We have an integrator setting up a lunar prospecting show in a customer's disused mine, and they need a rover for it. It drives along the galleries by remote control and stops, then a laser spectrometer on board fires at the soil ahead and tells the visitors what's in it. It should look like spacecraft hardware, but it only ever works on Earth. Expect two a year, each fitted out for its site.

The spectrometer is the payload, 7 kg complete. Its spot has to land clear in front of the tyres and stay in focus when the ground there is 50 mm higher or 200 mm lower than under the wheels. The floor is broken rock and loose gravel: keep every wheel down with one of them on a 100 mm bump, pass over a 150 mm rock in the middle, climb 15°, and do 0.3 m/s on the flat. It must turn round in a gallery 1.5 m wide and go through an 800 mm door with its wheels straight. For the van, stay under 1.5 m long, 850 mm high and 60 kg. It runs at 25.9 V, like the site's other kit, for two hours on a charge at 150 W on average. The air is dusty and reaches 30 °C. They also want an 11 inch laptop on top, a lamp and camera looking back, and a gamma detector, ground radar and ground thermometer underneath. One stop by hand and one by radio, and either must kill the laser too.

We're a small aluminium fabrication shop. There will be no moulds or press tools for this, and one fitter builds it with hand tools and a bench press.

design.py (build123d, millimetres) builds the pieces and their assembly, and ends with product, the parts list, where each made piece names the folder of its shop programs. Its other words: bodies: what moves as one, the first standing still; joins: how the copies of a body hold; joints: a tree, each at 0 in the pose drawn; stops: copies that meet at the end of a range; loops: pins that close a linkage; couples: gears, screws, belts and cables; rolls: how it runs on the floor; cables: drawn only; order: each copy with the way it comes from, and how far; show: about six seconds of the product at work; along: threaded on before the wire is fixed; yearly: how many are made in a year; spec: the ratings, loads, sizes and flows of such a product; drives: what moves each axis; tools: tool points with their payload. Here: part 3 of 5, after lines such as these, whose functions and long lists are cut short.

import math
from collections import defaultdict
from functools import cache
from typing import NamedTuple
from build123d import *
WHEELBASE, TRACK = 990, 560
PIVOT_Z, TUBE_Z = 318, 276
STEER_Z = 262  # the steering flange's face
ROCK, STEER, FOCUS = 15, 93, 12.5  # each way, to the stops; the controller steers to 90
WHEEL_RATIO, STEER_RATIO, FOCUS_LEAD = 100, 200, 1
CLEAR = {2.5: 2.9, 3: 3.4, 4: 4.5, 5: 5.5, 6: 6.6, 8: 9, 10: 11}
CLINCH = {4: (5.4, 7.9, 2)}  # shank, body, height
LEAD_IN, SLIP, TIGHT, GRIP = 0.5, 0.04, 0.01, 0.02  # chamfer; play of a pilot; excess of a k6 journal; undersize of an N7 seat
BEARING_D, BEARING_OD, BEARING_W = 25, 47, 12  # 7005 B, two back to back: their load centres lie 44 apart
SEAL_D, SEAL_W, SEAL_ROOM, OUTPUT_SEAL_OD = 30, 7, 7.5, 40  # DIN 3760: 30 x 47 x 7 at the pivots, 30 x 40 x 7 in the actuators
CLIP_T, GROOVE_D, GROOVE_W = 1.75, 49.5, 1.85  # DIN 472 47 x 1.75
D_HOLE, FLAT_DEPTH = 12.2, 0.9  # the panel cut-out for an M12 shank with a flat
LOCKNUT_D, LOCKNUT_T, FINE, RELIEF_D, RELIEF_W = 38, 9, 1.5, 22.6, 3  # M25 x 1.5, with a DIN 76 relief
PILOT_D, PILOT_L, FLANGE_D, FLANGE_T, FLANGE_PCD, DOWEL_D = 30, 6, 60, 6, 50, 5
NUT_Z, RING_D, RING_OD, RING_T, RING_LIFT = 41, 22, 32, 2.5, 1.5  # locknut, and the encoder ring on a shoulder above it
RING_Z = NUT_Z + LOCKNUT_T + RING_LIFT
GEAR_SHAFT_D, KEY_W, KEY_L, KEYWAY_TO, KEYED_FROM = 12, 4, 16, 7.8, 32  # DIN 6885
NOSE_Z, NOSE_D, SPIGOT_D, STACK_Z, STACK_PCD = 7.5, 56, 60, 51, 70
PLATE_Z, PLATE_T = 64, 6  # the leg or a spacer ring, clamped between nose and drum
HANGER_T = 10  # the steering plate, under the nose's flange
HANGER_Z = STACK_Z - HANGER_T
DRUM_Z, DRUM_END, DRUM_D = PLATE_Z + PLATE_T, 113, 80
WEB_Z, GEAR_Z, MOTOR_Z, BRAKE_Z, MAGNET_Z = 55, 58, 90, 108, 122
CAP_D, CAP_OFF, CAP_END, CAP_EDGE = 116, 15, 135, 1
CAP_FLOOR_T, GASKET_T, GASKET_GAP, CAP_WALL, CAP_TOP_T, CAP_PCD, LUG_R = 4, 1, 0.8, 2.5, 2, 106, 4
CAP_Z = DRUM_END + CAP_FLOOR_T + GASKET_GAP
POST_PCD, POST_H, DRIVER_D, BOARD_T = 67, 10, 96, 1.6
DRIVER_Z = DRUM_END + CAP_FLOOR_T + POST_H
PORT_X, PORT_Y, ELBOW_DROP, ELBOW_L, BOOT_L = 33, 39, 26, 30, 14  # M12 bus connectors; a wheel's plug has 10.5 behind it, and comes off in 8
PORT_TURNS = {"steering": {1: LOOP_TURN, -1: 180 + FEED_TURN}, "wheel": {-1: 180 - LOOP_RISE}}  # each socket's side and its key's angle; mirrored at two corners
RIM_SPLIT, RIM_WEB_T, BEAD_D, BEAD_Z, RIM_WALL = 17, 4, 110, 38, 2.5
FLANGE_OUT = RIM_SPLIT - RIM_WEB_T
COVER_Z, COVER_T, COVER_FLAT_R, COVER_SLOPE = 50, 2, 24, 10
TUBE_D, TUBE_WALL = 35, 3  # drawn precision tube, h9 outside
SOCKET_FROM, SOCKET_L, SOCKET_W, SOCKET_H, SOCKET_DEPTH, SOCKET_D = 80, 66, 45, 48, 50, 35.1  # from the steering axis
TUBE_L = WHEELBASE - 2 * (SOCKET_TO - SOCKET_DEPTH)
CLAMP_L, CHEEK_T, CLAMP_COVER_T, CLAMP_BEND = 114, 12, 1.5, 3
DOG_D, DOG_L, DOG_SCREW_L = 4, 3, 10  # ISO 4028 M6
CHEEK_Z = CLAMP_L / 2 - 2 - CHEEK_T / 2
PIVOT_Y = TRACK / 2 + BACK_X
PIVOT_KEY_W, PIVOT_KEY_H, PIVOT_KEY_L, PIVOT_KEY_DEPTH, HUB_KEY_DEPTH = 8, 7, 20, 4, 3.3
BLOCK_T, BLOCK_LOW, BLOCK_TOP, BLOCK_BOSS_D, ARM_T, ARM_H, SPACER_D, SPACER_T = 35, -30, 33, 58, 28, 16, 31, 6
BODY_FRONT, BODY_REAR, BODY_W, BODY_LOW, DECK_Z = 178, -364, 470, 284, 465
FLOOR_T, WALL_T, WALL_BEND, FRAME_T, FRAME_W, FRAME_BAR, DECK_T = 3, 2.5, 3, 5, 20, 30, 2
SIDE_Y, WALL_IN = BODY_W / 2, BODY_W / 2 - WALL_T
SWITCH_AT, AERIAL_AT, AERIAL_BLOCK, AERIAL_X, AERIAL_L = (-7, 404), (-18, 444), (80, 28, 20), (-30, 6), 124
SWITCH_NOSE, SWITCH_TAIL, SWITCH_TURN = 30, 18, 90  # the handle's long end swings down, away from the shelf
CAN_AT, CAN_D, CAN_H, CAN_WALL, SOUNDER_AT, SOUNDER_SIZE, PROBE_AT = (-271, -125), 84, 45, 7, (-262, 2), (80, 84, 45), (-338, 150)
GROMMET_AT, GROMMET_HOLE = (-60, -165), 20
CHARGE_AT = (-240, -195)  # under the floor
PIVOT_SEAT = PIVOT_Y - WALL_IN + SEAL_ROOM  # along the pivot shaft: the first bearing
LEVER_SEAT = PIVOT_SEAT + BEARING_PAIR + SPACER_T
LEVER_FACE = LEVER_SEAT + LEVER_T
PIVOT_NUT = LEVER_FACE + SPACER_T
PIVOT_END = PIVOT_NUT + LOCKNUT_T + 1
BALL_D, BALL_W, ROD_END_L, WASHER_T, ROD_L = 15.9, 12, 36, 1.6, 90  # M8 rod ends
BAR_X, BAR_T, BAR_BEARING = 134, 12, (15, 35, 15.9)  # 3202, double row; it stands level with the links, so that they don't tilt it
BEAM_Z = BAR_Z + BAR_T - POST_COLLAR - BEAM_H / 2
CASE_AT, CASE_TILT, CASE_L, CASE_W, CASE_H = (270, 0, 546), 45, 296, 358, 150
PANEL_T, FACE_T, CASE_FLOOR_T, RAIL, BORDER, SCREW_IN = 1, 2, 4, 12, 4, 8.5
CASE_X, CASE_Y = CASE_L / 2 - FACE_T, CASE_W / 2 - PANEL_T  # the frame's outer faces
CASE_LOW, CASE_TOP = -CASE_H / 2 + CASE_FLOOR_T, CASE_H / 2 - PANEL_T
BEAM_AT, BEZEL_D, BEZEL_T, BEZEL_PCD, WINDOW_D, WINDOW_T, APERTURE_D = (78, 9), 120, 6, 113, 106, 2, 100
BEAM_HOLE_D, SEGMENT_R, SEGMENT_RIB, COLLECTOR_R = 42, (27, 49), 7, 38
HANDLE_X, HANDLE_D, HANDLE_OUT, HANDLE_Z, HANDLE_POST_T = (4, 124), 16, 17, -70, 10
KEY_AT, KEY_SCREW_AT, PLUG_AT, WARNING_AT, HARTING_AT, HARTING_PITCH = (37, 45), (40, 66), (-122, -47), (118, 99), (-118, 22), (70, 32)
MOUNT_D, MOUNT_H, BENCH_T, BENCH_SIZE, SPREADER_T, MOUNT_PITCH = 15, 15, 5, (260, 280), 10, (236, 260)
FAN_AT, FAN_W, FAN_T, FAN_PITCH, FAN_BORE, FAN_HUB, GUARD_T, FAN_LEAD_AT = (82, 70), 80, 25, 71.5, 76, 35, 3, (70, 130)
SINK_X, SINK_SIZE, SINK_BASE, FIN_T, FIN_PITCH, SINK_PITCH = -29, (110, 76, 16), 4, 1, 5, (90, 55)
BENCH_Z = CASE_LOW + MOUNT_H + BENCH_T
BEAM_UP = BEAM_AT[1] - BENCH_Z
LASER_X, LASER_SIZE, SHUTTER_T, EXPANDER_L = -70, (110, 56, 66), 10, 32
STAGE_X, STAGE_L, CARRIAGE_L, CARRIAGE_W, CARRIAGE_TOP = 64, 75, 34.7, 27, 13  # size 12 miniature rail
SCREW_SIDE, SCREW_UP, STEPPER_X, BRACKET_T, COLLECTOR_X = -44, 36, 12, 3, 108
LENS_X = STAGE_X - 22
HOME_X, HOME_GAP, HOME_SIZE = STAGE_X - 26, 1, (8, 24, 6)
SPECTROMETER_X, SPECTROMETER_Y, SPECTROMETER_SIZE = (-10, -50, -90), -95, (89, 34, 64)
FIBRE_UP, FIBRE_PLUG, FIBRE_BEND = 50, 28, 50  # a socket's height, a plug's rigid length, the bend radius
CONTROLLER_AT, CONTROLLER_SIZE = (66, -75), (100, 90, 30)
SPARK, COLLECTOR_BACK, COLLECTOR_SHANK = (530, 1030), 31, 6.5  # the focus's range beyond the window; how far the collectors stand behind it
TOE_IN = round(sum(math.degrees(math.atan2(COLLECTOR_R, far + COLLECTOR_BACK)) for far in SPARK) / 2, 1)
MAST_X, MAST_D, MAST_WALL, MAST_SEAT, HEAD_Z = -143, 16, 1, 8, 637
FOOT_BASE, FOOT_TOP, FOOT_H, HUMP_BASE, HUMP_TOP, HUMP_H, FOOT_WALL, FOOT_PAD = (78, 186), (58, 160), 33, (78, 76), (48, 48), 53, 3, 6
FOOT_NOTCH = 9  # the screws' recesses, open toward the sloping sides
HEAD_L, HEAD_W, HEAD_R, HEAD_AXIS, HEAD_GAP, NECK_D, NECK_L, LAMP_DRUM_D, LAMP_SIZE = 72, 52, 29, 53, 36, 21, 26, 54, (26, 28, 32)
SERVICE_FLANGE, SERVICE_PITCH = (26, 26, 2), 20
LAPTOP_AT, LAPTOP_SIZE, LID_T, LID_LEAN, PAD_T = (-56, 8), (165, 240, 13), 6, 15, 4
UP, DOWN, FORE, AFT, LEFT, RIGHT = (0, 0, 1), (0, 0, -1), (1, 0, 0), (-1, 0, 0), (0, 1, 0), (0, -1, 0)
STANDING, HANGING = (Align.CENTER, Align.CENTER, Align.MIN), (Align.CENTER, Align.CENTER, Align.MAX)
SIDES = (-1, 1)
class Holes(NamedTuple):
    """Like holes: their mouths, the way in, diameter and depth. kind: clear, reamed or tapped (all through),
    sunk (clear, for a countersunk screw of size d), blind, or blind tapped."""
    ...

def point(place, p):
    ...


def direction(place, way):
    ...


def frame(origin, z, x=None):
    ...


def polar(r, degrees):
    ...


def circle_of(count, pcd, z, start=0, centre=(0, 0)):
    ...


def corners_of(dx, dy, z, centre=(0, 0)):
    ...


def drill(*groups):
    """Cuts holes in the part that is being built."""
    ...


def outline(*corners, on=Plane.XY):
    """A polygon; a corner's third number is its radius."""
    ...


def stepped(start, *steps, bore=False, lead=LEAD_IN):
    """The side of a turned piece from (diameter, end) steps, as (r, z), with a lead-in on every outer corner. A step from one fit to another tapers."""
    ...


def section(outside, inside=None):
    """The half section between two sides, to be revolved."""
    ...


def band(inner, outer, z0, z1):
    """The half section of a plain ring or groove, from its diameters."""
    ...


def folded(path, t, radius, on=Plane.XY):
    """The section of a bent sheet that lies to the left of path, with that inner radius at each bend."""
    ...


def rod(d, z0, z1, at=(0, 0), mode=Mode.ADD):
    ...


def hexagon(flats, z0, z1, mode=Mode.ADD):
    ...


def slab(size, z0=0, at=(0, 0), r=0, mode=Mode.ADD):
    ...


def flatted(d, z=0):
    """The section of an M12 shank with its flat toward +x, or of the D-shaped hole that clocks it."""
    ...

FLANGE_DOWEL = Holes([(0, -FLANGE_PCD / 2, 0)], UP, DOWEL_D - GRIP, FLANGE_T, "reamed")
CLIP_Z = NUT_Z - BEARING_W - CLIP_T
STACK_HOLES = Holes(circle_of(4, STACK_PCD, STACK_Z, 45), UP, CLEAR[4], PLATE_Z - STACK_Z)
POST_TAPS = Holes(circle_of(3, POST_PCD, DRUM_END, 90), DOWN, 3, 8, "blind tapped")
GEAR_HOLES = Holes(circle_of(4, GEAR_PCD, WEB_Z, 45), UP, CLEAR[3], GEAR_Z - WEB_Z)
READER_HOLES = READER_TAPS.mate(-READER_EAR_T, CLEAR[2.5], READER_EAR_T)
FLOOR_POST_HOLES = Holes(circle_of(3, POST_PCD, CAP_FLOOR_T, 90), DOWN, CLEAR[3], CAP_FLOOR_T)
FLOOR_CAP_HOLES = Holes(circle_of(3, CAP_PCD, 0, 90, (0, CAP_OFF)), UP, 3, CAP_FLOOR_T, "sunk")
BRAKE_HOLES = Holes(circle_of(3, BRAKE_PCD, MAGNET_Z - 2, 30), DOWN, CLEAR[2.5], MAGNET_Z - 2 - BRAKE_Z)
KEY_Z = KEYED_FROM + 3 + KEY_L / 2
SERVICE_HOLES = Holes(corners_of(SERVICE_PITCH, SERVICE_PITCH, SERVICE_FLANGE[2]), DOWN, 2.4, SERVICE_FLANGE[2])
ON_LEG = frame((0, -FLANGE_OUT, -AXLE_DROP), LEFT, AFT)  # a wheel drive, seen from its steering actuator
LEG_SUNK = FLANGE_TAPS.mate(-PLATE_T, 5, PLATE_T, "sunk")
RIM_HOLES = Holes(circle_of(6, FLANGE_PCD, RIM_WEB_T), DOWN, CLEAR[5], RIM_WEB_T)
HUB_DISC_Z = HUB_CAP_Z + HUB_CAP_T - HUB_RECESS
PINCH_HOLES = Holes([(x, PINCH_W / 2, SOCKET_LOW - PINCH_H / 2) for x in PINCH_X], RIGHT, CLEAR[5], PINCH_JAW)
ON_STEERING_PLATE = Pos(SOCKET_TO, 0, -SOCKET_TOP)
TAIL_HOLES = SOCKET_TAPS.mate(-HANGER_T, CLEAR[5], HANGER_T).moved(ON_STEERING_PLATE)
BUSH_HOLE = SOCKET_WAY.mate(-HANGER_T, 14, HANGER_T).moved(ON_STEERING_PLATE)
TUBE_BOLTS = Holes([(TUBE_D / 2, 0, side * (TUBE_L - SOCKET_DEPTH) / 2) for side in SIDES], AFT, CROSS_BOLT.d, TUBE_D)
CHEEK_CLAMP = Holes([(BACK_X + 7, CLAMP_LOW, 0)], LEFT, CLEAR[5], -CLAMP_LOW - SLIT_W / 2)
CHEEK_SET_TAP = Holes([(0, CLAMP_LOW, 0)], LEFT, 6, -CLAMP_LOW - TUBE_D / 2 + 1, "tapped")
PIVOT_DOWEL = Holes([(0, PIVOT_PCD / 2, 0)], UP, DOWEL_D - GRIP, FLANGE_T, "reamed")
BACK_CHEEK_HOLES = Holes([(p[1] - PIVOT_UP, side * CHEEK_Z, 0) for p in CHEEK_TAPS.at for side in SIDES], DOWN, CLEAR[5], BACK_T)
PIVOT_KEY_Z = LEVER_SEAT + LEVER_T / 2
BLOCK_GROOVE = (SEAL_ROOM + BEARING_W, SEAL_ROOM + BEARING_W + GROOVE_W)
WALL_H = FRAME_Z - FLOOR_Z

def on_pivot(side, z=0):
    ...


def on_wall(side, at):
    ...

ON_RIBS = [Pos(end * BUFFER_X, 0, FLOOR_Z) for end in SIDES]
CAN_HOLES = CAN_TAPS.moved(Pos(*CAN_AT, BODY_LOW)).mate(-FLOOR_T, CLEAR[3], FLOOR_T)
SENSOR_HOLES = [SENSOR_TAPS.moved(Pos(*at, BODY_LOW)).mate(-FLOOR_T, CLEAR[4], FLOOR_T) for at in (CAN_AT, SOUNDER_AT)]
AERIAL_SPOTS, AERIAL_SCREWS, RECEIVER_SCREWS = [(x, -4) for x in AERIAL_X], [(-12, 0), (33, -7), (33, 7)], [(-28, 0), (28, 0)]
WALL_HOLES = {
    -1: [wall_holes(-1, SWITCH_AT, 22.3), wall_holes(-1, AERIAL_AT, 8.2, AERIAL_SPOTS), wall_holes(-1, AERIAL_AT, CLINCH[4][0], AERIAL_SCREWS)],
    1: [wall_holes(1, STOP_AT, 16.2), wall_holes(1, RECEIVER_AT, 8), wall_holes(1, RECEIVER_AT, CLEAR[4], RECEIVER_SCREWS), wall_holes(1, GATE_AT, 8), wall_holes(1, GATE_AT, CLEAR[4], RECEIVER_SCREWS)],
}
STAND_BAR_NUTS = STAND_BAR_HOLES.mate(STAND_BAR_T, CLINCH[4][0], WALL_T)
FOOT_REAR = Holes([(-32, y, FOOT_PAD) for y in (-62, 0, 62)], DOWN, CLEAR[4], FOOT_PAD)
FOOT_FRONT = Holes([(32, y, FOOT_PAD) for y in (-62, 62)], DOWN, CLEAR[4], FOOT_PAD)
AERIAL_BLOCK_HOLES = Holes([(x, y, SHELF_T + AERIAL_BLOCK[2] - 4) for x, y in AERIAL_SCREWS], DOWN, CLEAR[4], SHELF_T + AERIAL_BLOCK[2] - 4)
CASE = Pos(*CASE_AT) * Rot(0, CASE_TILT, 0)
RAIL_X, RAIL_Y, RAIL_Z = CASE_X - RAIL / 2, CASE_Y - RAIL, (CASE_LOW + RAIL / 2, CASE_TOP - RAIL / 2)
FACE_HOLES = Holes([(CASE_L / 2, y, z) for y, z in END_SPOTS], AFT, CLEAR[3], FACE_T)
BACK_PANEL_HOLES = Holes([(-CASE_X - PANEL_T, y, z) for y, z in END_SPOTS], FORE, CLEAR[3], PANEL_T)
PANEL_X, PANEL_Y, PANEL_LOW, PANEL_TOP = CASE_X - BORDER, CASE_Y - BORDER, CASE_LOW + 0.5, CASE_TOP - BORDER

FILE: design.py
@cache
def make_hole_plug():
    with BuildPart() as plug:
        revolve(section(stepped(-PANEL_T - 2, (14.8, -PANEL_T), (14, 0), (18, 1.5), lead=0.15)))
    return plug.part


ON_BACK = frame((-CASE_X - PANEL_T, *HARTING_AT), AFT, LEFT)
HARTING_HOLES = Holes(corners_of(*HARTING_PITCH, 4), DOWN, CLEAR[4], 4)
HARTING_NUTS = HARTING_HOLES.mate(4, CLINCH[4][0], PANEL_T).moved(ON_BACK)


@cache
def make_back_panel():
    with BuildPart() as panel:
        slab((PANEL_T, 2 * PANEL_Y, PANEL_TOP - PANEL_LOW), PANEL_LOW, (-CASE_X - PANEL_T / 2, 0))
        with Locations(ON_BACK):
            Box(48, 35, PANEL_T, align=HANGING, mode=Mode.SUBTRACT)
        drill(BACK_PANEL_HOLES, HARTING_NUTS)
    return panel.part


@cache
def make_connector_base():  # size 6B bulkhead housing with its locking lever, and its cover hinged open
    with BuildPart() as base:
        slab((80, 43, 4), r=4)
        slab((60, 40, 28), r=4)
        slab((46, 28, 8), -8)
        extrude(outline((6, 14), (6, 26), (22, 28), (31, 22, 2), (31, 12, 2), (26, 12), (22, 18), on=Plane.YZ), 31, both=True)
        extrude(outline((-19, 20), (-19, 27), (-25, 30), (-22, 66), (-32, 67, 3), (-39, 30, 3), (-33, 20, 3), on=Plane.YZ), 29, both=True)
        slab((60.4, 40.4, 40), 28, mode=Mode.SUBTRACT)
        slab((52, 10, 30), 34, (0, -24), mode=Mode.SUBTRACT)
        drill(HARTING_HOLES)
    return base.part


@cache
def make_connector_hood():  # latched on its base
    with BuildPart() as hood:
        with BuildSketch(Plane.XY.offset(28)):
            RectangleRounded(60, 40, 4)
        with BuildSketch(Plane.XY.offset(62)):
            RectangleRounded(60, 40, 4)
        with BuildSketch(Plane.XY.offset(84)):
            RectangleRounded(44, 34, 4)
        loft(ruled=True)
        with Locations(*[(0, side * 20, z) for side in SIDES for z in (44, 54)]):
            Box(44, 2, 8, mode=Mode.SUBTRACT)
        hexagon(24, 84, 90)
        revolve(section(stepped(90, (22, 98), (18, 101), (22, 104), lead=1)))
    return hood.part


ON_FACE = frame((CASE_L / 2, *BEAM_AT), FORE, LEFT)
BEZEL_TAPS = Holes(circle_of(3, BEZEL_PCD, 0, 30), UP, 3, BEZEL_T, "tapped")
BEZEL_HOLES = BEZEL_TAPS.mate(-FACE_T, CLEAR[3], FACE_T).moved(ON_FACE)


@cache
def make_face_plate():
    with BuildPart() as plate:
        slab((FACE_T, 2 * CASE_Y, CASE_TOP + CASE_H / 2), -CASE_H / 2, (CASE_X + FACE_T / 2, 0))
        drill(FACE_HOLES, BEZEL_HOLES, Holes([(CASE_L / 2, *BEAM_AT)], AFT, APERTURE_D, FACE_T))
    return plate.part


def bezel_openings():
    with BuildSketch() as openings:
        Circle(SEGMENT_R[1])
        Circle(SEGMENT_R[0], mode=Mode.SUBTRACT)
        with PolarLocations(0, 3, angular_range=180):
            Rectangle(BEZEL_D, SEGMENT_RIB, mode=Mode.SUBTRACT)
        fillet(openings.vertices(), 4.5)
        Circle(BEAM_HOLE_D / 2)
    return openings.sketch


@cache
def make_port_bezel():
    with BuildPart() as bezel:
        Cylinder(BEZEL_D / 2, BEZEL_T, align=STANDING)
        chamfer(bezel.edges().sort_by(Axis.Z)[-1], CAP_EDGE)
        extrude(bezel_openings(), BEZEL_T, mode=Mode.SUBTRACT)
        rod(WINDOW_D + 0.3, 0, WINDOW_T + 0.1, mode=Mode.SUBTRACT)
        drill(BEZEL_TAPS)
    return bezel.part


@cache
def make_port_window():
    with BuildPart() as window:
        rod(WINDOW_D, 0, WINDOW_T)
    return window.part


# A handle post's frame: y outward from the case's frame, z as in the case.
HANDLE_POST_TAP = Holes([(0, 0, RAIL_Z[0])], LEFT, 5, 9.5, "blind tapped")
HANDLE_POST_HOLE = Holes([(HANDLE_POST_T / 2, HANDLE_OUT, HANDLE_Z)], AFT, CLEAR[6], HANDLE_POST_T)
HANDLE_L = HANDLE_X[1] - HANDLE_X[0] - HANDLE_POST_T
HANDLE_TAPS = [Holes([(end * HANDLE_L / 2, 0, 0)], (-end, 0, 0), 6, 12, "blind tapped") for end in SIDES]


@cache
def make_handle_post():
    with BuildPart() as post:
        with BuildSketch(Plane.YZ):
            add(outline((0, -CASE_H / 2), (HANDLE_OUT - 3, HANDLE_Z - 9), (HANDLE_OUT + 3, HANDLE_Z + 9), (0, CASE_LOW + RAIL)))
            with Locations((HANDLE_OUT, HANDLE_Z)):
                Circle(10)
        extrude(amount=HANDLE_POST_T / 2, both=True)
        drill(HANDLE_POST_TAP, HANDLE_POST_HOLE)
    return post.part


@cache
def make_handle_bar():
    with BuildPart() as bar:
        Cylinder(HANDLE_D / 2, HANDLE_L, rotation=(0, 90, 0))
        drill(*HANDLE_TAPS)
    return bar.part


# ================================================================ optical bench; its top is z = 0
# The expander is set to diverge from 185 behind the lens: the lens's travel then moves the focus from 530 to 1030 beyond the window.
ON_BENCH = CASE * Pos(0, 0, BENCH_Z)
BEAM_Y = BEAM_AT[0]
LASER_TAPS = Holes(corners_of(90, 40, 0), UP, 4, 8, "tapped")
SPECTROMETER_TAPS = Holes([(end * 32, 0, 0) for end in SIDES], UP, 4, 8, "tapped")
RAIL_HOLES = Holes([(end * 25, 0, 3.5) for end in SIDES], DOWN, 3.5, 3.5)
CARRIAGE_TAPS = Holes(corners_of(15, 20, CARRIAGE_TOP), DOWN, 3, 3.5, "tapped")
STEPPER_FOOT = Holes([(20, side * 8, BRACKET_T) for side in SIDES], DOWN, CLEAR[3], BRACKET_T)
COLLECTOR_FOOT = Holes([(15, side * 18, BRACKET_T) for side in SIDES], DOWN, CLEAR[3], BRACKET_T)
ON_STAGE, ON_STEPPER, ON_COLLECTOR = Pos(STAGE_X, BEAM_Y, 0), Pos(STEPPER_X, BEAM_Y + SCREW_SIDE, 0), Pos(COLLECTOR_X, BEAM_Y, 0)
HOME_HOLES = Holes([(0, y, HOME_SIZE[2]) for y in (8, 18)], DOWN, CLEAR[3], HOME_SIZE[2])
SINK_HOLES = Holes(corners_of(*SINK_PITCH, SINK_BASE), DOWN, CLEAR[3], SINK_BASE)
ON_HOME, ON_SINK = Pos(HOME_X, BEAM_Y + CARRIAGE_W / 2 + HOME_GAP, 0), frame((SINK_X, FAN_AT[1], -BENCH_T), DOWN, FORE)
ON_SPECTROMETERS = [Pos(x, SPECTROMETER_Y) * Rot(0, 0, 90) for x in SPECTROMETER_X]

BENCH_MOUNTS = Holes(corners_of(*MOUNT_PITCH, 0), DOWN, CLEAR[4], BENCH_T)
BENCH_LASER = LASER_TAPS.moved(Pos(LASER_X, BEAM_Y, 0)).mate(-BENCH_T, 4, BENCH_T, "sunk")
BENCH_BOXES = [SPECTROMETER_TAPS.moved(at).mate(-BENCH_T, CLEAR[4], BENCH_T) for at in (*ON_SPECTROMETERS, Pos(*CONTROLLER_AT))]
BENCH_TAPS = [
    h.moved(at).mate(h.depth, 3, BENCH_T, "tapped")
    for h, at in ((RAIL_HOLES, ON_STAGE), (STEPPER_FOOT, ON_STEPPER), (COLLECTOR_FOOT, ON_COLLECTOR), (HOME_HOLES, ON_HOME), (SINK_HOLES, ON_SINK))
]
BENCH_STOPS = Holes([(STAGE_X + end * (CARRIAGE_L / 2 + FOCUS + 2), BEAM_Y + 10, 0) for end in SIDES], DOWN, 4 - GRIP, BENCH_T, "reamed")


@cache
def make_optical_bench():
    with BuildPart() as bench:
        slab((*BENCH_SIZE, BENCH_T), -BENCH_T, r=6)
        for y, wide in ((-20, 64), (-95, 22)):  # pockets underneath, inside the duct; the beam's side stays whole
            for x in (-87, -29, 29, 87):
                slab((52, wide, BENCH_T - 2), -BENCH_T, (x, y), 4, Mode.SUBTRACT)
        drill(BENCH_MOUNTS, BENCH_LASER, *BENCH_BOXES, *BENCH_TAPS, BENCH_STOPS)
    return bench.part


SPREADER_HOLES = LASER_TAPS.mate(0, CLEAR[4], SPREADER_T)


@cache
def make_heat_spreader():
    with BuildPart() as spreader:
        slab((*LASER_SIZE[:2], SPREADER_T), r=3)
        drill(SPREADER_HOLES)
    return spreader.part


@cache
def make_heat_sink():  # it, the spreader and the laser are set on heat paste
    with BuildPart() as sink:
        slab((*SINK_SIZE[:2], SINK_BASE))
        with GridLocations(0, FIN_PITCH, 1, SINK_SIZE[1] // FIN_PITCH + 1):
            Box(SINK_SIZE[0], FIN_T, SINK_SIZE[2], align=STANDING)
        for side in SIDES:
            slab((SINK_SIZE[0], FIN_PITCH, SINK_SIZE[2]), SINK_BASE, (0, side * SINK_PITCH[1] / 2), mode=Mode.SUBTRACT)
        drill(SINK_HOLES)
    return sink.part


MOUNT_TAP = Holes([(0, 0, MOUNT_H)], DOWN, 4, 4, "tapped")


@cache
def make_bench_mount():
    with BuildPart() as mount:
        rod(MOUNT_D, 0, MOUNT_H)
        rod(4, 0.2 - CASE_FLOOR_T, 0)
        drill(MOUNT_TAP)
    return mount.part


LASER_NOSE = Holes([(LASER_SIZE[0] / 2, 0, BEAM_UP - SPREADER_T)], AFT, 20, 6, "tapped", 1)
SHUTTER_NOSE = Holes([(0, 0, SHUTTER_T)], DOWN, 20, 6, "tapped", 1)


@cache
def make_laser_head():
    with BuildPart() as laser:
        slab(LASER_SIZE)
        chamfer(laser.edges().group_by(Axis.Z)[-1], 2)
        with Locations(*[(0, side * LASER_SIZE[1] / 2, z) for side in SIDES for z in range(14, 56, 7)]):
            Box(LASER_SIZE[0] - 16, 10, 4, mode=Mode.SUBTRACT)
        drill(LASER_TAPS, LASER_NOSE)
    return laser.part


@cache
def make_shutter():
    with BuildPart() as shutter:
        revolve(section(stepped(-5, (20, 0), (38, SHUTTER_T)), stepped(-5, (10, SHUTTER_T), bore=True)))
        drill(SHUTTER_NOSE)
    return shutter.part


@cache
def make_beam_expander():
    with BuildPart() as expander:
        revolve(section(stepped(-5, (20, 0), (24, 12), (28, EXPANDER_L))))
        rod(22, EXPANDER_L - 3, EXPANDER_L, mode=Mode.SUBTRACT)
    return expander.part


@cache
def make_focus_rail():
    with BuildPart() as rail:
        slab((STAGE_L, 12, 8))
        with Locations(*[(0, side * 6, 5.5) for side in SIDES]):
            Box(STAGE_L, 2, 2, mode=Mode.SUBTRACT)
        holes = RAIL_HOLES._replace(at=[*RAIL_HOLES.at, (0, 0, 3.5)])
        drill(holes, holes.mate(-4.5, 6, 4.5))
    return rail.part


@cache
def make_focus_carriage():
    with BuildPart() as carriage:
        slab((CARRIAGE_L, CARRIAGE_W, CARRIAGE_TOP - 3), 3)
        slab((CARRIAGE_L, 12.06, 8.03), mode=Mode.SUBTRACT)
        for side in SIDES:
            slab((CARRIAGE_L, 1.2, 1.94), 4.53, (0, side * 5.63))
        drill(CARRIAGE_TAPS)
    return carriage.part


@cache
def make_home_switch():  # looks along -y at the carriage, which reaches it 4 before the rear stop
    with BuildPart() as switch:
        slab(HOME_SIZE, at=(0, HOME_SIZE[1] / 2), r=1)
        drill(HOME_HOLES)
    return switch.part


def angle_bracket(foot, width, *upright):
    """A foot along +x, bent up at x = 0 into a plate of that outline."""
    knee = 3 * BRACKET_T
    with BuildPart() as bracket:
        extrude(folded([(0, knee + 2), (0, 0), (foot, 0)], BRACKET_T, BRACKET_T, Plane.XZ), width / 2, both=True)
        extrude(outline(*upright, on=Plane.YZ), BRACKET_T)
    return bracket.part


LENS_UP, NUT_UP = BEAM_UP - CARRIAGE_TOP, SCREW_UP - CARRIAGE_TOP
ON_LENS = Pos(LENS_X, BEAM_Y, CARRIAGE_TOP)
LENS_FOOT = CARRIAGE_TAPS.moved(Pos(STAGE_X - LENS_X, 0, -CARRIAGE_TOP)).mate(-BRACKET_T, CLEAR[3], BRACKET_T)
LENS_TAP = Holes([(BRACKET_T, 0, LENS_UP)], AFT, 24, BRACKET_T, "tapped", 1)
NUT_HOLES = Holes([(BRACKET_T, SCREW_SIDE + side * 7.5, NUT_UP) for side in SIDES], AFT, CLEAR[3], BRACKET_T)


@cache
def make_lens_bracket():
    edge, low = SCREW_SIDE - 13, NUT_UP - 12
    with BuildPart() as bracket:
        add(angle_bracket(36, 32, (16, low), (16, LENS_UP + 17, 10), (-16, LENS_UP + 17, 10), (-16, NUT_UP + 11, 3), (edge, NUT_UP + 11, 4), (edge, low, 4)))
        drill(LENS_FOOT, LENS_TAP, NUT_HOLES, Holes([(BRACKET_T, SCREW_SIDE, NUT_UP)], AFT, 7.4, BRACKET_T))
    return bracket.part


@cache
def make_focus_lens():
    with BuildPart() as lens:
        revolve(section(stepped(-BRACKET_T, (24, 0), (30, 12))))
        rod(25, 9, 12, mode=Mode.SUBTRACT)
    return lens.part


STEPPER_TAPS = Holes(corners_of(23, 23, 0), DOWN, 2.5, 4, "tapped")  # NEMA 11
ON_SCREW = frame((0, 0, SCREW_UP), FORE, LEFT)
STEPPER_HOLES = STEPPER_TAPS.mate(-BRACKET_T, 3, BRACKET_T).moved(ON_SCREW)
NUT_SEAT = LENS_X - STEPPER_X
NUT_TAPS = Holes([(side * 7.5, 0, NUT_SEAT) for side in SIDES], DOWN, 3, 3.5, "tapped")


@cache
def make_stepper_bracket():
    with BuildPart() as bracket:
        add(angle_bracket(27, 33, (-16.5, 10), (16.5, 10), (16.5, SCREW_UP + 16.5, 3), (-16.5, SCREW_UP + 16.5, 3)))
        drill(STEPPER_FOOT, STEPPER_HOLES, Holes([(BRACKET_T, 0, SCREW_UP)], AFT, 22.2, BRACKET_T))
    return bracket.part


@cache
def make_focus_motor():
    with BuildPart() as motor:
        slab((28, 28, 32), -32)
        chamfer(motor.edges().filter_by(Axis.Z), 2)
        rod(22, 0, 2)
        rod(22, -42, -32)  # its encoder
        rod(5.06, -24, 2, mode=Mode.SUBTRACT)
        rod(16.4, -22.05, -5.95, mode=Mode.SUBTRACT)
        drill(STEPPER_TAPS)
    return motor.part


@cache
def make_focus_screw():
    with BuildPart() as screw:
        revolve(section(stepped(-22, (16, -6), (5, 60), lead=0.3)))
    return screw.part


@cache
def make_focus_nut():
    with BuildPart() as nut:
        revolve(section(stepped(NUT_SEAT - 3.5, (21, NUT_SEAT), (7.2, NUT_SEAT + 7), lead=0.2), stepped(NUT_SEAT - 3.5, (5.06, NUT_SEAT + 7), bore=True, lead=0.2)))
        drill(NUT_TAPS)
    return nut.part


# As the focus runs through its range, the spark's image walks 0.32 each way along a collector's radius from the beam. Each fibre bundle ends in
# a line 0.9 long that lies along this walk: its plug is keyed to the collector, and a D-shaped hole clocks the collector.
*COLLECTOR_SEATS, CAMERA_SEAT = [(BRACKET_T, polar(COLLECTOR_R, a)[0], BEAM_UP + polar(COLLECTOR_R, a)[1]) for a in (150, 90, 30, -30)]
CAMERA_TAP = Holes([CAMERA_SEAT], AFT, 12, BRACKET_T, "tapped", 1)


def facing_the_spark(seat):
    return frame(seat, FORE, (0, -seat[1], BEAM_UP - seat[2]))


@cache
def make_collector_bracket():
    with BuildPart() as bracket:
        add(angle_bracket(22, 96, (-48, 10), (48, 10), (48, BEAM_UP + 50, 30), (-48, BEAM_UP + 50, 30)))
        for seat in COLLECTOR_SEATS:
            extrude(facing_the_spark(seat) * flatted(D_HOLE), -BRACKET_T, mode=Mode.SUBTRACT)
        drill(COLLECTOR_FOOT, CAMERA_TAP, Holes([(BRACKET_T, 0, BEAM_UP)], AFT, BEAM_HOLE_D, BRACKET_T))
    return bracket.part


@cache
def make_collector():  # ends in a keyed SMA 905 socket; its barrel is tilted toward +x, to look at the spark
    with BuildPart() as collector:
        revolve(section(stepped(-14, (6.35, -COLLECTOR_SHANK))))
        slab((2, 1, 3), -14, (2.6, 0), mode=Mode.SUBTRACT)
        extrude(flatted(12, -COLLECTOR_SHANK), COLLECTOR_SHANK)
        revolve(section(stepped(0, (20, 7))))
        with Locations(Pos(0, 0, 6) * Rot(0, TOE_IN, 0)):
            Cylinder(8.5, 14, align=STANDING)
            with Locations((0, 0, 14)):
                Cylinder(7, 3, align=HANGING, mode=Mode.SUBTRACT)
    return collector.part


@cache
def make_aiming_camera():
    with BuildPart() as camera:
        revolve(section(stepped(-8, (12, 0), (22, 12), (14, 21))))
        rod(9, 19, 21, mode=Mode.SUBTRACT)
    return camera.part


@cache
def make_spectrometer():
    with BuildPart() as box:
        slab(SPECTROMETER_SIZE, r=3)
        with Locations(frame((SPECTROMETER_SIZE[0] / 2, 0, FIBRE_UP), FORE)):
            Cylinder(6.35 / 2, 9, align=STANDING)  # SMA 905, keyed so that the line of fibres stands along the slit
        slab((6, 1, 2), FIBRE_UP + 1.6, (SPECTROMETER_SIZE[0] / 2 + 9, 0), mode=Mode.SUBTRACT)
        drill(SPECTROMETER_TAPS)
    return box.part


@cache
def make_laser_controller():
    with BuildPart() as box:
        slab(CONTROLLER_SIZE, r=3)
        drill(SPECTROMETER_TAPS)
    return box.part


# ================================================================ mast and laptop
def tapered(base, top, height, less=0):
    with BuildPart() as block:
        for size, z in ((base, 0), (top, height - less)):
            with BuildSketch(Plane.XY.offset(z)):
                RectangleRounded(size[0] - 2 * less, size[1] - 2 * less, 2)
        loft()
    return block.part


FOOT_LEAN = math.degrees(math.atan2((FOOT_BASE[1] - FOOT_TOP[1]) / 2, FOOT_H))
ON_FOOT_END = frame((0, (FOOT_BASE[1] + FOOT_TOP[1]) / 4, FOOT_H / 2), (0, *polar(1, FOOT_LEAN)), FORE)


@cache
def make_mast_foot():
    hump = (HUMP_BASE[0] - 2, HUMP_BASE[1])
    with BuildPart() as foot:
        add([tapered(FOOT_BASE, FOOT_TOP, FOOT_H), tapered(hump, HUMP_TOP, HUMP_H)])
    whole = foot.part
    with BuildPart() as foot:
        add(whole)
        add([tapered(FOOT_BASE, FOOT_TOP, FOOT_H, FOOT_WALL), tapered(hump, HUMP_TOP, HUMP_H, FOOT_WALL + 1)], mode=Mode.SUBTRACT)
        rod(MAST_D + 8, 0, HUMP_H)
        for x, y, _ in FOOT_REAR.at + FOOT_FRONT.at:
            rod(15, 0, HUMP_H, (x, y))
        add(whole, mode=Mode.INTERSECT)
        rod(GROMMET_HOLE - 0.5, -DECK_T - 2, 0)
        rod(MAST_D + 0.3, MAST_SEAT, HUMP_H, mode=Mode.SUBTRACT)
        rod(12, -DECK_T - 2, MAST_SEAT, mode=Mode.SUBTRACT)
        with BuildSketch(Plane.XY.offset(FOOT_PAD)):
            with Locations(*[(x + math.copysign(FOOT_NOTCH / 2, x), y) for x, y, _ in FOOT_REAR.at + FOOT_FRONT.at]):
                SlotCenterToCenter(FOOT_NOTCH, FOOT_NOTCH)
        extrude(amount=HUMP_H, mode=Mode.SUBTRACT)
        drill(FOOT_REAR, FOOT_FRONT, Holes([(0, 0, 0)], DOWN, 12.2, 6).moved(ON_FOOT_END))
        drill(SERVICE_HOLES.mate(SERVICE_FLANGE[2], 1.7, 6).moved(ON_FOOT_END))
    return foot.part


MAST_L = HEAD_Z - DECK_Z - MAST_SEAT


@cache
def make_mast_tube():
    with BuildPart() as tube:
        revolve(band(MAST_D - 2 * MAST_WALL, MAST_D, 0, MAST_L))
    return tube.part


def head_outline(less, y):
    with BuildSketch(Plane.XZ.offset(-y)) as sketch:
        with BuildLine():
            Polyline((less - HEAD_R, HEAD_AXIS), (less - HEAD_L / 2, less), (HEAD_L / 2 - less, less), (HEAD_R - less, HEAD_AXIS))
            ThreePointArc((HEAD_R - less, HEAD_AXIS), (0, HEAD_AXIS + HEAD_R - less), (less - HEAD_R, HEAD_AXIS))
        make_face()
    return sketch.sketch


HEAD_SPOTS = [(0, HEAD_AXIS + 22), (-22, HEAD_AXIS - 6), (22, HEAD_AXIS - 6), (-27, 8), (0, 8), (27, 8)]
HEAD_PLATE_HOLES = Holes([(x, PANEL_T, z) for x, z in HEAD_SPOTS], RIGHT, 2.4, PANEL_T)
HEAD_AXLE_HOLE = Holes([(0, PANEL_T, HEAD_AXIS)], RIGHT, 3.2, PANEL_T)


def on_head(side):
    return Rot(0, 0, 90 - 90 * side) * Pos(0, HEAD_W / 2, 0)


@cache
def make_head_yoke():
    with BuildPart() as yoke:
        extrude(head_outline(0, HEAD_W / 2), HEAD_W)
        slab((2 * HEAD_L, HEAD_GAP, HEAD_L), HEAD_AXIS - HEAD_R, mode=Mode.SUBTRACT)
        revolve(band(MAST_D + 0.3, NECK_D, -NECK_L, 0))
        rod(10, 0, HEAD_AXIS, mode=Mode.SUBTRACT)
        for side in SIDES:
            drill(HEAD_PLATE_HOLES.mate(PANEL_T, 1.7, 6.5).moved(on_head(side)), HEAD_AXLE_HOLE.mate(PANEL_T, 3.3, (HEAD_W - HEAD_GAP) / 2).moved(on_head(side)))
    return yoke.part


@cache
def make_head_plate():
    with BuildPart() as plate:
        extrude(head_outline(1.5, PANEL_T), PANEL_T)
        drill(HEAD_PLATE_HOLES, HEAD_AXLE_HOLE)
    return plate.part


LAMP_FACE, LAMP_FLAT, LAMP_COVER = -20, 23, (2, 28, 24)


@cache
def make_lamp_drum():
    with BuildPart() as drum:
        Cylinder(LAMP_DRUM_D / 2, HEAD_GAP, rotation=(90, 0, 0))
        slab((20, HEAD_GAP, LAMP_DRUM_D), -LAMP_DRUM_D / 2, (LAMP_FACE - 10, 0), mode=Mode.SUBTRACT)
        slab((20, HEAD_GAP, LAMP_DRUM_D), -LAMP_DRUM_D / 2, (LAMP_FLAT + 10, 0), mode=Mode.SUBTRACT)
        slab(LAMP_COVER, -LAMP_COVER[2] / 2, (LAMP_FLAT + LAMP_COVER[0] / 2, 0))
        with Locations((LAMP_FACE, 0, 0)):
            Box(24, LAMP_SIZE[1] + 0.4, LAMP_SIZE[2] + 0.4, mode=Mode.SUBTRACT)
        rod(12, -LAMP_DRUM_D / 2, -7, (-3, 0), Mode.SUBTRACT)
        drill(*[Holes([(0, side * HEAD_GAP / 2, 0)], (0, -side, 0), 2.2, 9) for side in SIDES])
    return drum.part


@cache
def make_lamp_camera():
    with BuildPart() as lamp:
        with Locations((LAMP_FACE + 5, 0, 0)):
            Box(14, *LAMP_SIZE[1:])
        with Locations(frame((LAMP_FACE - 2, 0, 0), AFT)):
            Cylinder(7, 3, align=STANDING)
    return lamp.part


HINGE_D, HINGE_PIN, HINGE_Y = 7, 4, 95  # the lid's friction hinge
ON_LID = Pos(0, 0, LAPTOP_SIZE[2] + HINGE_D / 2 + 0.2) * Rot(0, -LID_LEAN, 0)
LID_H, KEYBOARD = LAPTOP_SIZE[0] - HINGE_D, (78, 212, 1.5)
LAPTOP_PORTS = [(16, 8, 4), (36, 14, 7), (58, 13, 5), (76, 13, 5), (94, 13, 5)]  # in its right side: place, width, height


@cache
def make_laptop_base():
    with BuildPart() as base:
        slab(LAPTOP_SIZE, at=(LAPTOP_SIZE[0] / 2 - LID_T, 0), r=9)
        chamfer(base.edges().group_by(Axis.Z)[0], 2)
        slab(KEYBOARD, LAPTOP_SIZE[2] - KEYBOARD[2], (55, 0), 2, Mode.SUBTRACT)
        slab((42, 70, 0.5), LAPTOP_SIZE[2] - 0.5, (126, 0), 2, Mode.SUBTRACT)
        for x, wide, high in LAPTOP_PORTS:
            slab((wide, 14, high), 7 - high / 2, (x, -LAPTOP_SIZE[1] / 2), mode=Mode.SUBTRACT)
        with Locations((55, 0, LAPTOP_SIZE[2] - KEYBOARD[2])):
            with GridLocations(15, 16, 5, 13):
                Box(12.5, 13.5, KEYBOARD[2], align=STANDING)
        for side in SIDES:
            slab((HINGE_D - 1, 10, HINGE_D - 1), LAPTOP_SIZE[2], (0, side * (HINGE_Y + 5)))
        with Locations(ON_LID):
            Cylinder(HINGE_PIN / 2, 2 * HINGE_Y + 10, rotation=(90, 0, 0))
    return base.part


def screen(room=0):
    with BuildSketch(Plane.YZ.offset(LID_T / 2 - 1)) as sketch:
        with Locations((0, LID_H / 2 + 6)):
            Rectangle(LAPTOP_SIZE[1] - 20 + 2 * room, LID_H - 24 + 2 * room)
    return sketch.sketch


@cache
def make_laptop_lid():
    with BuildPart() as lid:
        with BuildSketch(Plane.YZ):
            with Locations((0, LID_H / 2 + HINGE_D / 2 + 0.5)):
                RectangleRounded(LAPTOP_SIZE[1], LID_H, 8)
        extrude(amount=LID_T / 2, both=True)
        slab((LID_T, 2 * HINGE_Y - 0.2, HINGE_D))
        Cylinder(HINGE_D / 2, 2 * HINGE_Y - 0.2, rotation=(90, 0, 0))
        Cylinder((HINGE_PIN - SLIP) / 2, 2 * HINGE_Y, rotation=(90, 0, 0), mode=Mode.SUBTRACT)
        extrude(screen(room=1.2), 1, mode=Mode.SUBTRACT)
    return lid.part


@cache
def make_laptop_screen():
    with BuildPart() as glass:
        extrude(screen(), 1)
    return glass.part


@cache
def make_laptop_pad():
    with BuildPart() as pad:
        slab((120, 25, PAD_T))
    return pad.part


# ================================================================ standard parts
HEADS = {2.5: (4.5, 2), 3: (5.5, 2.5), 4: (7, 3), 5: (8.5, 4), 6: (10, 5), 8: (13, 6), 10: (16, 8)}  # ISO 4762: head, key


def shank(d, length):
    return [(0.38 * d, -length), (d / 2, 0.12 * d - length)]


@cache
def make_cap_screw(d, length):
    head, key = HEADS[d]
    with BuildPart() as screw:
        revolve(section([*shank(d, length), (d / 2, 0), (head / 2, 0), (head / 2, 0.9 * d), (0.45 * head, d)]))
        hexagon(key, 0.45 * d, d, Mode.SUBTRACT)
    return screw.part


@cache
def make_button_screw(d, length):
    r, high = {2.5: 2.35, 3: 2.85, 4: 3.8, 5: 4.75, 6: 5.25, 8: 7}[d], 0.55 * d
    with BuildPart() as screw:
        revolve(section([*shank(d, length), (d / 2, 0), (r, 0), (r, 0.15 * high), (0.9 * r, 0.4 * high), (0.68 * r, 0.76 * high), (0.42 * r, high)]))
        hexagon(0.62 * d, 0.3 * high, high, Mode.SUBTRACT)
    return screw.part


@cache
def make_sunk_screw(d, length):
    with BuildPart() as screw:
        revolve(section([*shank(d, length), (d / 2, -0.62 * d), (1.12 * d, 0)]))
        hexagon(0.62 * d, -0.44 * d, 0, Mode.SUBTRACT)
    return screw.part


@cache
def make_tapping_screw(d, length):
    with BuildPart() as screw:
        revolve(section([(0.1 * d, -length), (d / 2, 0.8 * d - length), (d / 2, 0), (0.95 * d, 0), (0.95 * d, 0.48 * d), (0.63 * d, 0.83 * d)]))
        for size in ((d, 0.25 * d), (0.25 * d, d)):
            slab((*size, d), 0.4 * d, mode=Mode.SUBTRACT)
    return screw.part


@cache
def make_dog_screw():
    r = (DOG_D - SLIP) / 2
    with BuildPart() as screw:
        revolve(section([(r - 0.3, -DOG_SCREW_L), (r, 0.3 - DOG_SCREW_L), (r, DOG_L - DOG_SCREW_L), (3, DOG_L + 0.7 - DOG_SCREW_L), (3, 0)]))
        hexagon(3, -3.5, 0, Mode.SUBTRACT)
    return screw.part


@cache
def make_pin(d, length):
    with BuildPart() as pin:
        revolve(section(stepped(0, (d, length), lead=d / 10)))
    return pin.part


@cache
def make_threaded_rod():
    with BuildPart() as stud:
        revolve(section(stepped(-ROD_L, (8, 0))))
    return stud.part


@cache
def make_nut(d, flats, high, collar=0):
    with BuildPart() as nut:
        hexagon(flats, 0, high)
        if collar:
            rod(0.94 * flats, high, high + collar)
        rod(d, 0, high + collar, mode=Mode.SUBTRACT)
    return nut.part


@cache
def make_ring(inner, outer, high):
    with BuildPart() as ring:
        revolve(band(inner, outer, 0, high))
    return ring.part


@cache
def make_bearing_ring(inner, outer, width):
    with BuildPart() as ring:
        revolve(section(stepped(0, (outer, width), lead=0.3), stepped(0, (inner, width), bore=True, lead=0.3)))
    return ring.part


@cache
def make_clinch_nut(d):
    shank_d, body, high = CLINCH[d]
    with BuildPart() as nut:
        rod(body, 0, high)
        rod(shank_d, -0.9, 0)
        rod(d, -0.9, high, mode=Mode.SUBTRACT)
    return nut.part


@cache
def make_standoff(d, high, stud):
    with BuildPart() as standoff:
        hexagon(HEADS[d][0], 0, high)
        rod(d, -stud, 0)
        rod(d, high - 7, high, mode=Mode.SUBTRACT)
    return standoff.part


@cache
def make_key(width, length):  # lies along z, its underside on x = 0
    with BuildPart() as key:
        with BuildSketch(Plane.YZ):
            SlotOverall(length, width, rotation=90)
        extrude(amount=width)
    return key.part


@cache
def make_shaft_seal(od):
    r, outer = SEAL_D / 2, od / 2
    with BuildPart() as seal:
        revolve(outline((r, 0.3), (r + 1.5, 0), (outer - 0.6, 0), (outer, 0.7), (outer, 6.3), (outer - 0.6, SEAL_W), (outer - 2.2, SEAL_W), (outer - 2.4, 2), (r + 2.3, 2), (r + 2.6, 6.4), (r + 1.6, 6.6), (r, 5), (r + 1.4, 1.8), (r, 0.8), on=Plane.XZ))
    return seal.part


@cache
def make_circlip(groove, wide, thick):
    r = groove / 2
    with BuildPart() as clip:
        with BuildSketch():
            Circle(r)
            with Locations((0.6, 0)):
                Circle(r - wide, mode=Mode.SUBTRACT)
            with Locations(*[(r - 4, side * r / 4) for side in SIDES]):
                Circle(2.6)
                Circle(1.25, mode=Mode.SUBTRACT)
            Rectangle(groove, 0.3 * r, align=(Align.MIN, Align.CENTER), mode=Mode.SUBTRACT)
        extrude(amount=thick)
    return clip.part


@cache
def make_locknut():
    with BuildPart() as nut:
        revolve(section([(15.7, 0), (LOCKNUT_D / 2, 2), (LOCKNUT_D / 2, LOCKNUT_T)], [(BEARING_D / 2, 0), (BEARING_D / 2, LOCKNUT_T)]))
        with PolarLocations(LOCKNUT_D / 2, 4):
            Box(4, 5, 2 * LOCKNUT_T, mode=Mode.SUBTRACT)
    return nut.part


@cache
def make_magnet():
    return make_pin(6, 2.5)


# ================================================================ where each copy goes, and in what order
PLACES, BODIES, JOINS = defaultdict(list), defaultdict(list, frame=[]), []
JOINTS, LOOPS, COUPLES, DRIVES, STOPS = [], [], [], [], []
HERE = Location()


class Job:
    """A sub-assembly with a frame and a body of its own: it places copies and notes the steps."""

    def __init__(self, name, at=HERE, body="frame"):
        self.name, self.at, self.body, self.steps = name, at, body, []

    def place(self, piece, at=HERE, body=None, **joins):
        PLACES[piece].append(self.at * at)
        copy = f"{piece}-{len(PLACES[piece])}"
        BODIES[body or self.body].append(copy)
        for kind, others in joins.items():
            JOINS.extend([copy, other, kind] for other in ([others] if isinstance(others, str) else others))
        return copy

    def step(self, copies, way=UP, travel=60, at=HERE):
        self.steps.append({"put": copies, "from": direction(self.at * at, way), "travel": travel})
        return copies

    def put(self, piece, at=HERE, way=UP, travel=60, body=None, **joins):
        """One copy; way is where it comes from, in the copy's own frame."""
        return self.step([self.place(piece, at, body, **joins)], way, travel, at)[0]

    def fill(self, piece, holes, travel=None, **joins):
        """A screw, nut or pin at the mouth of each hole."""
        copies = [self.place(piece, frame(p, -Vector(holes.way)), **joins) for p in holes.at]
        length = piece.rpartition("x")[2]
        return self.step(copies, tuple(-Vector(holes.way)), travel or (float(length) + 5 if length[0].isdigit() else 15))

    def reached_by(self, *moves):
        """The rest of the last step's way out from among what is there."""
        last = self.steps.pop()
        self.steps.append({"put": last["put"], "path": [tuple(Vector(last["from"]) * last["travel"]), *[direction(self.at, move) for move in moves]]})

    def take(self, job, way=UP, travel=100):
        """Fits another job's work as one piece."""
        self.steps.append({"group": job.name, "steps": job.steps})
        self.step(["@" + job.name], way, travel)

    def bearing(self, size, at, way, housing, shaft, outer_body, inner_body):
        rings = [self.place(f"Bearing {size} outer", at, outer_body, press=housing), self.place(f"Bearing {size} inner", at, inner_body, press=shaft)]
        self.step(rings, way, 60)

    def panel(self, piece, at, nut, wall, moving=()):
        """A fitting from outside, and its nut from behind. moving: its further pieces, with their bodies."""
        copies = self.step([self.place(piece, at), *[self.place(name, at, moving[name]) for name in moving]], UP, 45, at)
        self.put(nut, at * Pos(0, 0, -wall) * FLIP, UP, 32)
        return copies


FLIP = Rot(0, 180, 0)


def lift(z):
    return Pos(0, 0, z)


def behind(holes, gap=0):
    """The same holes from their far side."""
    return holes.mate(holes.depth + gap, holes.d, holes.depth)._replace(way=tuple(-Vector(holes.way)))


def next_copy(piece):
    return f"{piece}-{len(PLACES[piece]) + 1}"


def hinge(name, on, moves, at, axis, **more):
    JOINTS.append({"name": name, "type": "hinge", "on": on, "moves": moves, "at": point(at, (0, 0, 0)), "axis": axis, **more})


# ---------------------------------------------------------------- actuators and corners
# Screws in tapped holes are set with medium threadlocker; shaft plugs and hub caps take the low-strength grade, on four turns only.
# The faces between nose, plate, drum and cap floor are wetted with flange sealant. The cap's screws, at 0.6 N m, squeeze its gasket by a fifth.
# Each M25 locknut, at 50 N m, clamps a solid stack of inner rings and spacers; the balls carry only the preload ground into the pair.
def output_end(name, at, case, output, steers):
    job, shaft = Job(f"{name} output", at, case), next_copy("Output shaft")
    nose = job.put("Bearing nose")
    job.bearing(7005, lift(CLIP_Z - BEARING_W), UP, nose, shaft, case, output)
    job.put("Circlip", lift(CLIP_Z), snap=nose)
    job.put("Output seal", lift(NOSE_Z), DOWN, press=nose)
    job.put("Output shaft", HERE, DOWN, body=output)
    job.put("Bearing spacer", lift(CLIP_Z), body=output)
    job.bearing(7005, lift(CLIP_Z + CLIP_T), UP, nose, shaft, case, output)
    job.put("Locknut", lift(NUT_Z), body=output)
    dowel = job.put("Dowel 5x18" if steers else "Dowel 5x12", Pos(*FLANGE_DOWEL.at[0]) * lift(-FLANGE_T), DOWN, 25, output, press=shaft)
    if steers:
        job.put("Encoder ring", lift(RING_Z), body=output, glue=shaft)
        job.put("Shaft plug", lift(-PILOT_L), DOWN, 15, output)
        STOPS.extend({"joint": name, "at": end * STEER, "between": [dowel, nose]} for end in SIDES)
    return job


def on_port(side, turn=0):
    return frame((side * PORT_X, PORT_Y, DRUM_END), DOWN, (*polar(1, turn), 0))


def ports(kind, hand):
    """The places of an actuator's sockets, and so of their plugs; hand is -1 on a mirrored floor."""
    return [on_port(hand * side, 90 + hand * (turn - 90)) for side, turn in PORT_TURNS[kind].items()]


def motor_end(name, at, case, output, steers, hand):
    job, rotor_body, kind = Job(f"{name} motor", at, case), f"{name} rotor", "Steering" if steers else "Drive"
    job.put("Drum")
    if steers:  # its lead goes up through the web's slot before the gearbox is fitted
        job.put("Encoder reader", HERE, DOWN, 30)
        job.fill("Button screw M2.5x4", READER_HOLES)
    parts = {"gear ring": case, "motor case": case, "windings": case, "carrier": output, "rotor": rotor_body}
    _, _, windings, carrier, rotor = job.step([job.place(f"{kind} {part}", body=body) for part, body in parts.items()], UP, 90)
    job.fill("Cap screw M3x8", GEAR_HOLES)
    job.put("Key 4x16", Pos(GEAR_SHAFT_D / 2 - 2.5, 0, KEY_Z), FORE, 20, output, press=carrier)
    if not steers:
        job.step([job.place("Brake body"), job.place("Brake disc", body=rotor_body)], UP, 30)
        job.fill("Cap screw M2.5x16", BRAKE_HOLES)
    job.put("Rotor magnet", lift(MAGNET_Z), UP, 20, rotor_body, glue=rotor)  # magnetised across its diameter
    job.put(("Steering cap floor" if steers else "Cap floor") + " mirrored" * (hand < 0), lift(DRUM_END))
    job.fill("Standoff M3x10", FLOOR_POST_HOLES.moved(lift(DRUM_END)))
    for port in ports("steering" if steers else "wheel", hand):
        job.panel("Bus socket", port, "Panel nut M12", CAP_FLOOR_T)
    if not steers:
        job.put("Vent plug", on_port(hand), UP, 20)
    job.put("Driver board", lift(DRIVER_Z + BOARD_T) * FLIP, DOWN, 20)
    job.fill("Button screw M3x6", POST_TAPS.mate(DRUM_END - DRIVER_Z - BOARD_T, 3, 0))
    job.put("Cap gasket", Pos(0, CAP_OFF, CAP_Z - (GASKET_T + GASKET_GAP) / 2), UP, 30)
    job.put("Cap", Pos(0, CAP_OFF, CAP_Z), UP, 30)
    job.fill("Sunk screw M3x10", FLOOR_CAP_HOLES.moved(lift(DRUM_END)))
    axis = UP if steers else LEFT
    hinge(name, case, output, at, axis, **({"range": [-STEER, STEER]} if steers else {}))
    hinge(rotor_body, case, rotor_body, at * lift(MOTOR_Z), axis)
    COUPLES.append({"follows": rotor_body, "drive": name, "ratio": STEER_RATIO if steers else WHEEL_RATIO, "between": [rotor, carrier], "unit": True})
    rating = {"rated": 10, "peak": 20, "speed": 60} if steers else {"rated": 8, "peak": 16, "speed": 180, "brake": True}
    DRIVES.append({"joint": name, "by": [windings, rotor], **rating})
    return job


SIDE_NAME, END_NAME = {-1: "right", 1: "left"}, {-1: "rear", 1: "front"}
CORNERS = {f"{END_NAME[end]} {SIDE_NAME[side]}": (end, side) for side in SIDES for end in SIDES}
TYRES = {}


def on_corner(end, side):
    return frame((end * WHEELBASE / 2, side * TRACK / 2, STEER_Z), UP, (-side, 0, 0))

def corner(name, tube):
    end, side = CORNERS[name]
    at, out = on_corner(end, side), -end * side  # out: the corner's own x toward the rover's end
    rocker, leg, wheel = f"{SIDE_NAME[side]} rocker", f"{name} leg", f"{name} wheel"
    job, tail = Job(f"{name} corner", at, rocker), lift(HANGER_Z) * Rot(0, 0, 90 + 90 * out)
    hanger = job.put("Steering plate", tail)
    job.put("Cable bush", tail * Pos(*BUSH_HOLE.at[0]), UP, 15, press=hanger)
    job.take(output_end(f"{name} steering", at, rocker, leg, True))
    job.put("Spacer ring", lift(PLATE_Z))
    job.take(motor_end(f"{name} steering", at, rocker, leg, True, out))
    job.fill("Cap screw M4x35", STACK_HOLES.mate(-HANGER_T, 4, 0))
    job.put("Tube socket", tail * ON_STEERING_PLATE, DOWN, clamp=tube)
    job.fill("Cap screw M5x20", TAIL_HOLES.moved(tail))
    for port in ports("steering", out):
        job.put("Bus plug", port, UP, 12)
    job.body = leg
    job.put("Leg", HERE, DOWN, 20)
    job.fill("Sunk screw M5x12", LEG_SUNK)
    job.take(output_end(wheel, at * ON_LEG, leg, wheel, False), RIGHT)
    job.take(motor_end(wheel, at * ON_LEG, leg, wheel, False, out), LEFT)
    job.fill("Cap screw M4x30", STACK_HOLES.moved(ON_LEG))
    job.put("Bus plug", ON_LEG * ports("wheel", out)[0], UP, 9)
    job.reached_by((out * 50, 0, 0))
    job.body, hub = wheel, ON_LEG * lift(FLANGE_OUT) * FLIP
    inner = job.put("Inner rim", hub * lift(RIM_SPLIT) * FLIP, DOWN, 100)
    TYRES[name] = job.put("Tyre", hub * FLIP, DOWN, 120, press=[inner, next_copy("Outer rim")])
    job.put("Outer rim", hub * lift(RIM_SPLIT))
    job.fill("Cap screw M5x14", RIM_HOLES.moved(hub * lift(RIM_SPLIT)))
    job.put("Wheel cover", hub)
    job.put("Spoke star", hub * lift(COVER_Z))
    job.put("Hub disc", hub * lift(HUB_DISC_Z), UP, 10, glue=job.put("Hub cap", hub, UP, 70))
    return job


def on_clamp(side):
    return frame((0, side * TRACK / 2, TUBE_Z), (side, 0, 0), (0, side, 0))


def pivot_unit(side):
    """Built on the bench, under a press, with sleeves that bear on the rings being fitted."""
    body, shaft, seat = f"{SIDE_NAME[side]} rocker", next_copy("Pivot shaft"), lift(PIVOT_Y - WALL_IN)
    job = Job(f"{SIDE_NAME[side]} pivot", on_pivot(side))
    block = job.put("Pivot block", seat)
    job.put("Circlip", seat * lift(BLOCK_GROOVE[0]), snap=block)
    job.bearing(7005, lift(PIVOT_SEAT), DOWN, block, shaft, "frame", body)
    job.put("Pivot seal", seat, DOWN, press=block)
    job.body = body
    job.put("Pivot shaft", HERE, DOWN, PIVOT_END)
    job.put("Bearing spacer", lift(PIVOT_SEAT + BEARING_W))
    job.bearing(7005, lift(PIVOT_SEAT + BEARING_W + CLIP_T), UP, block, shaft, "frame", body)
    job.put("Pivot spacer", lift(LEVER_SEAT - SPACER_T), UP, 50)
    job.put("Pivot key", Pos(BEARING_D / 2 - PIVOT_KEY_DEPTH, 0, PIVOT_KEY_Z), FORE, 20)
    job.put("Rocker lever", lift(LEVER_SEAT), UP, 45)
    job.put("Pivot spacer", lift(LEVER_FACE), UP, 25)
    job.put("Locknut", lift(PIVOT_NUT), UP, 20)
    job.put("Dowel 5x12", Pos(*PIVOT_DOWEL.at[0]) * lift(-FLANGE_T), DOWN, 20, press=shaft)
    job.put("Pivot liner", HERE, DOWN, 100, press=shaft)
    return job


def rocker(side):
    job = Job(f"{SIDE_NAME[side]} rocker", HERE, f"{SIDE_NAME[side]} rocker")
    pivot, clamp = on_pivot(side), on_clamp(side)
    job.put("Back plate", pivot, DOWN, 20)
    cheeks = [clamp * lift(end * CHEEK_Z) for end in SIDES]
    tube = next_copy("Rocker tube")
    for at in cheeks:
        job.put("Clamp cheek", at, FORE, clamp=tube)
    job.fill("Cap screw M5x20", BACK_CHEEK_HOLES.moved(pivot))
    job.put("Rocker tube", clamp, UP, TUBE_L / 2 + CLAMP_L)
    for at in cheeks:
        job.fill("Dog screw M6x10", CHEEK_SET_TAP.mate(0.5, 6, 0).moved(at))
        job.fill("Cap screw M5x35", CHEEK_CLAMP.moved(at))
    job.put("Slot grommet", clamp, LEFT, 15, snap=tube)
    for end in SIDES:
        job.take(corner(f"{END_NAME[end]} {SIDE_NAME[side]}", tube), (end, 0, 0), SOCKET_DEPTH + 10)
    bolts = TUBE_BOLTS.mate((TUBE_D - SOCKET_W) / 2, 6, SOCKET_W).moved(clamp)
    job.fill("Cap screw M6x55", bolts)
    job.fill("Lock nut M6", behind(bolts))
    for at in PLACES["Tube socket"][-2:]:
        job.fill("Cap screw M5x20", PINCH_HOLES.moved(at))
    return job


# ---------------------------------------------------------------- the tub and what is screwed to it
rover, OVER_THE_WALL = Job("rover"), (0, 0, WALL_H + 20)
OVER_THE_RIB = (-20, 0, 0), (0, 0, 20), (-70, 0, 0), OVER_THE_WALL
floor = rover.put("Floor")  # the tub's corners are welded from outside, so that the pivot blocks lie flat on its walls
walls = [rover.put(name, HERE, UP, WALL_H, weld=floor) for name in ("Right wall", "Left wall")]
for at in ON_RIBS:  # TIG welded to the floor along both sides, and up their sides to the walls; their tops stay free of beads
    rover.put("Floor rib", at, UP, WALL_H, weld=[floor, *walls])
rover.put("Cross beam", Pos(BAR_X, 0, BEAM_Z), UP, WALL_H, weld=walls)
walls += [rover.put(name, HERE, UP, WALL_H, weld=[floor, *walls[:2]]) for name in ("Front wall", "Rear wall")]
rover.put("Deck frame", weld=walls)
rover.fill("Clinch nut M4", behind(WALL_HOLES[-1][2]), press=walls[0])
rover.fill("Clinch nut M4", behind(STAND_BAR_NUTS), press=walls[2])
rover.reached_by(*OVER_THE_RIB)

for name, at, holes in zip(("Gamma detector", "Ground sounder"), (CAN_AT, SOUNDER_AT), SENSOR_HOLES):
    rover.put(name, Pos(*at, BODY_LOW), DOWN)
    rover.fill("Cap screw M4x10", holes)
rover.put("Detector can", Pos(*CAN_AT, BODY_LOW), DOWN)
rover.fill("Cap screw M3x8", CAN_HOLES)
rover.panel("Ground probe", frame((*PROBE_AT, BODY_LOW), DOWN), "Panel nut M12", FLOOR_T)
rover.reached_by((50, 0, 0), OVER_THE_WALL)
rover.panel("Charge socket", frame((*CHARGE_AT, BODY_LOW), DOWN), "Panel nut M22", FLOOR_T)
rover.reached_by(OVER_THE_WALL)

ON_AERIALS = on_wall(-1, AERIAL_AT)
rover.put("Antenna shelf", ON_AERIALS)
rover.put("Antenna block", ON_AERIALS)
rover.fill("Cap screw M4x25", AERIAL_BLOCK_HOLES.moved(ON_AERIALS))
for spot in AERIAL_SPOTS:
    rover.panel("Antenna", ON_AERIALS * Pos(*spot), "Panel nut M8", WALL_T)
ON_SWITCH = on_wall(-1, SWITCH_AT)
isolator = rover.panel("Main switch", ON_SWITCH, "Panel nut M22", WALL_T, {"Switch handle": "switch handle"})
hinge("main switch", "frame", "switch handle", ON_SWITCH, LEFT, range=[0, SWITCH_TURN], holds_by=isolator)
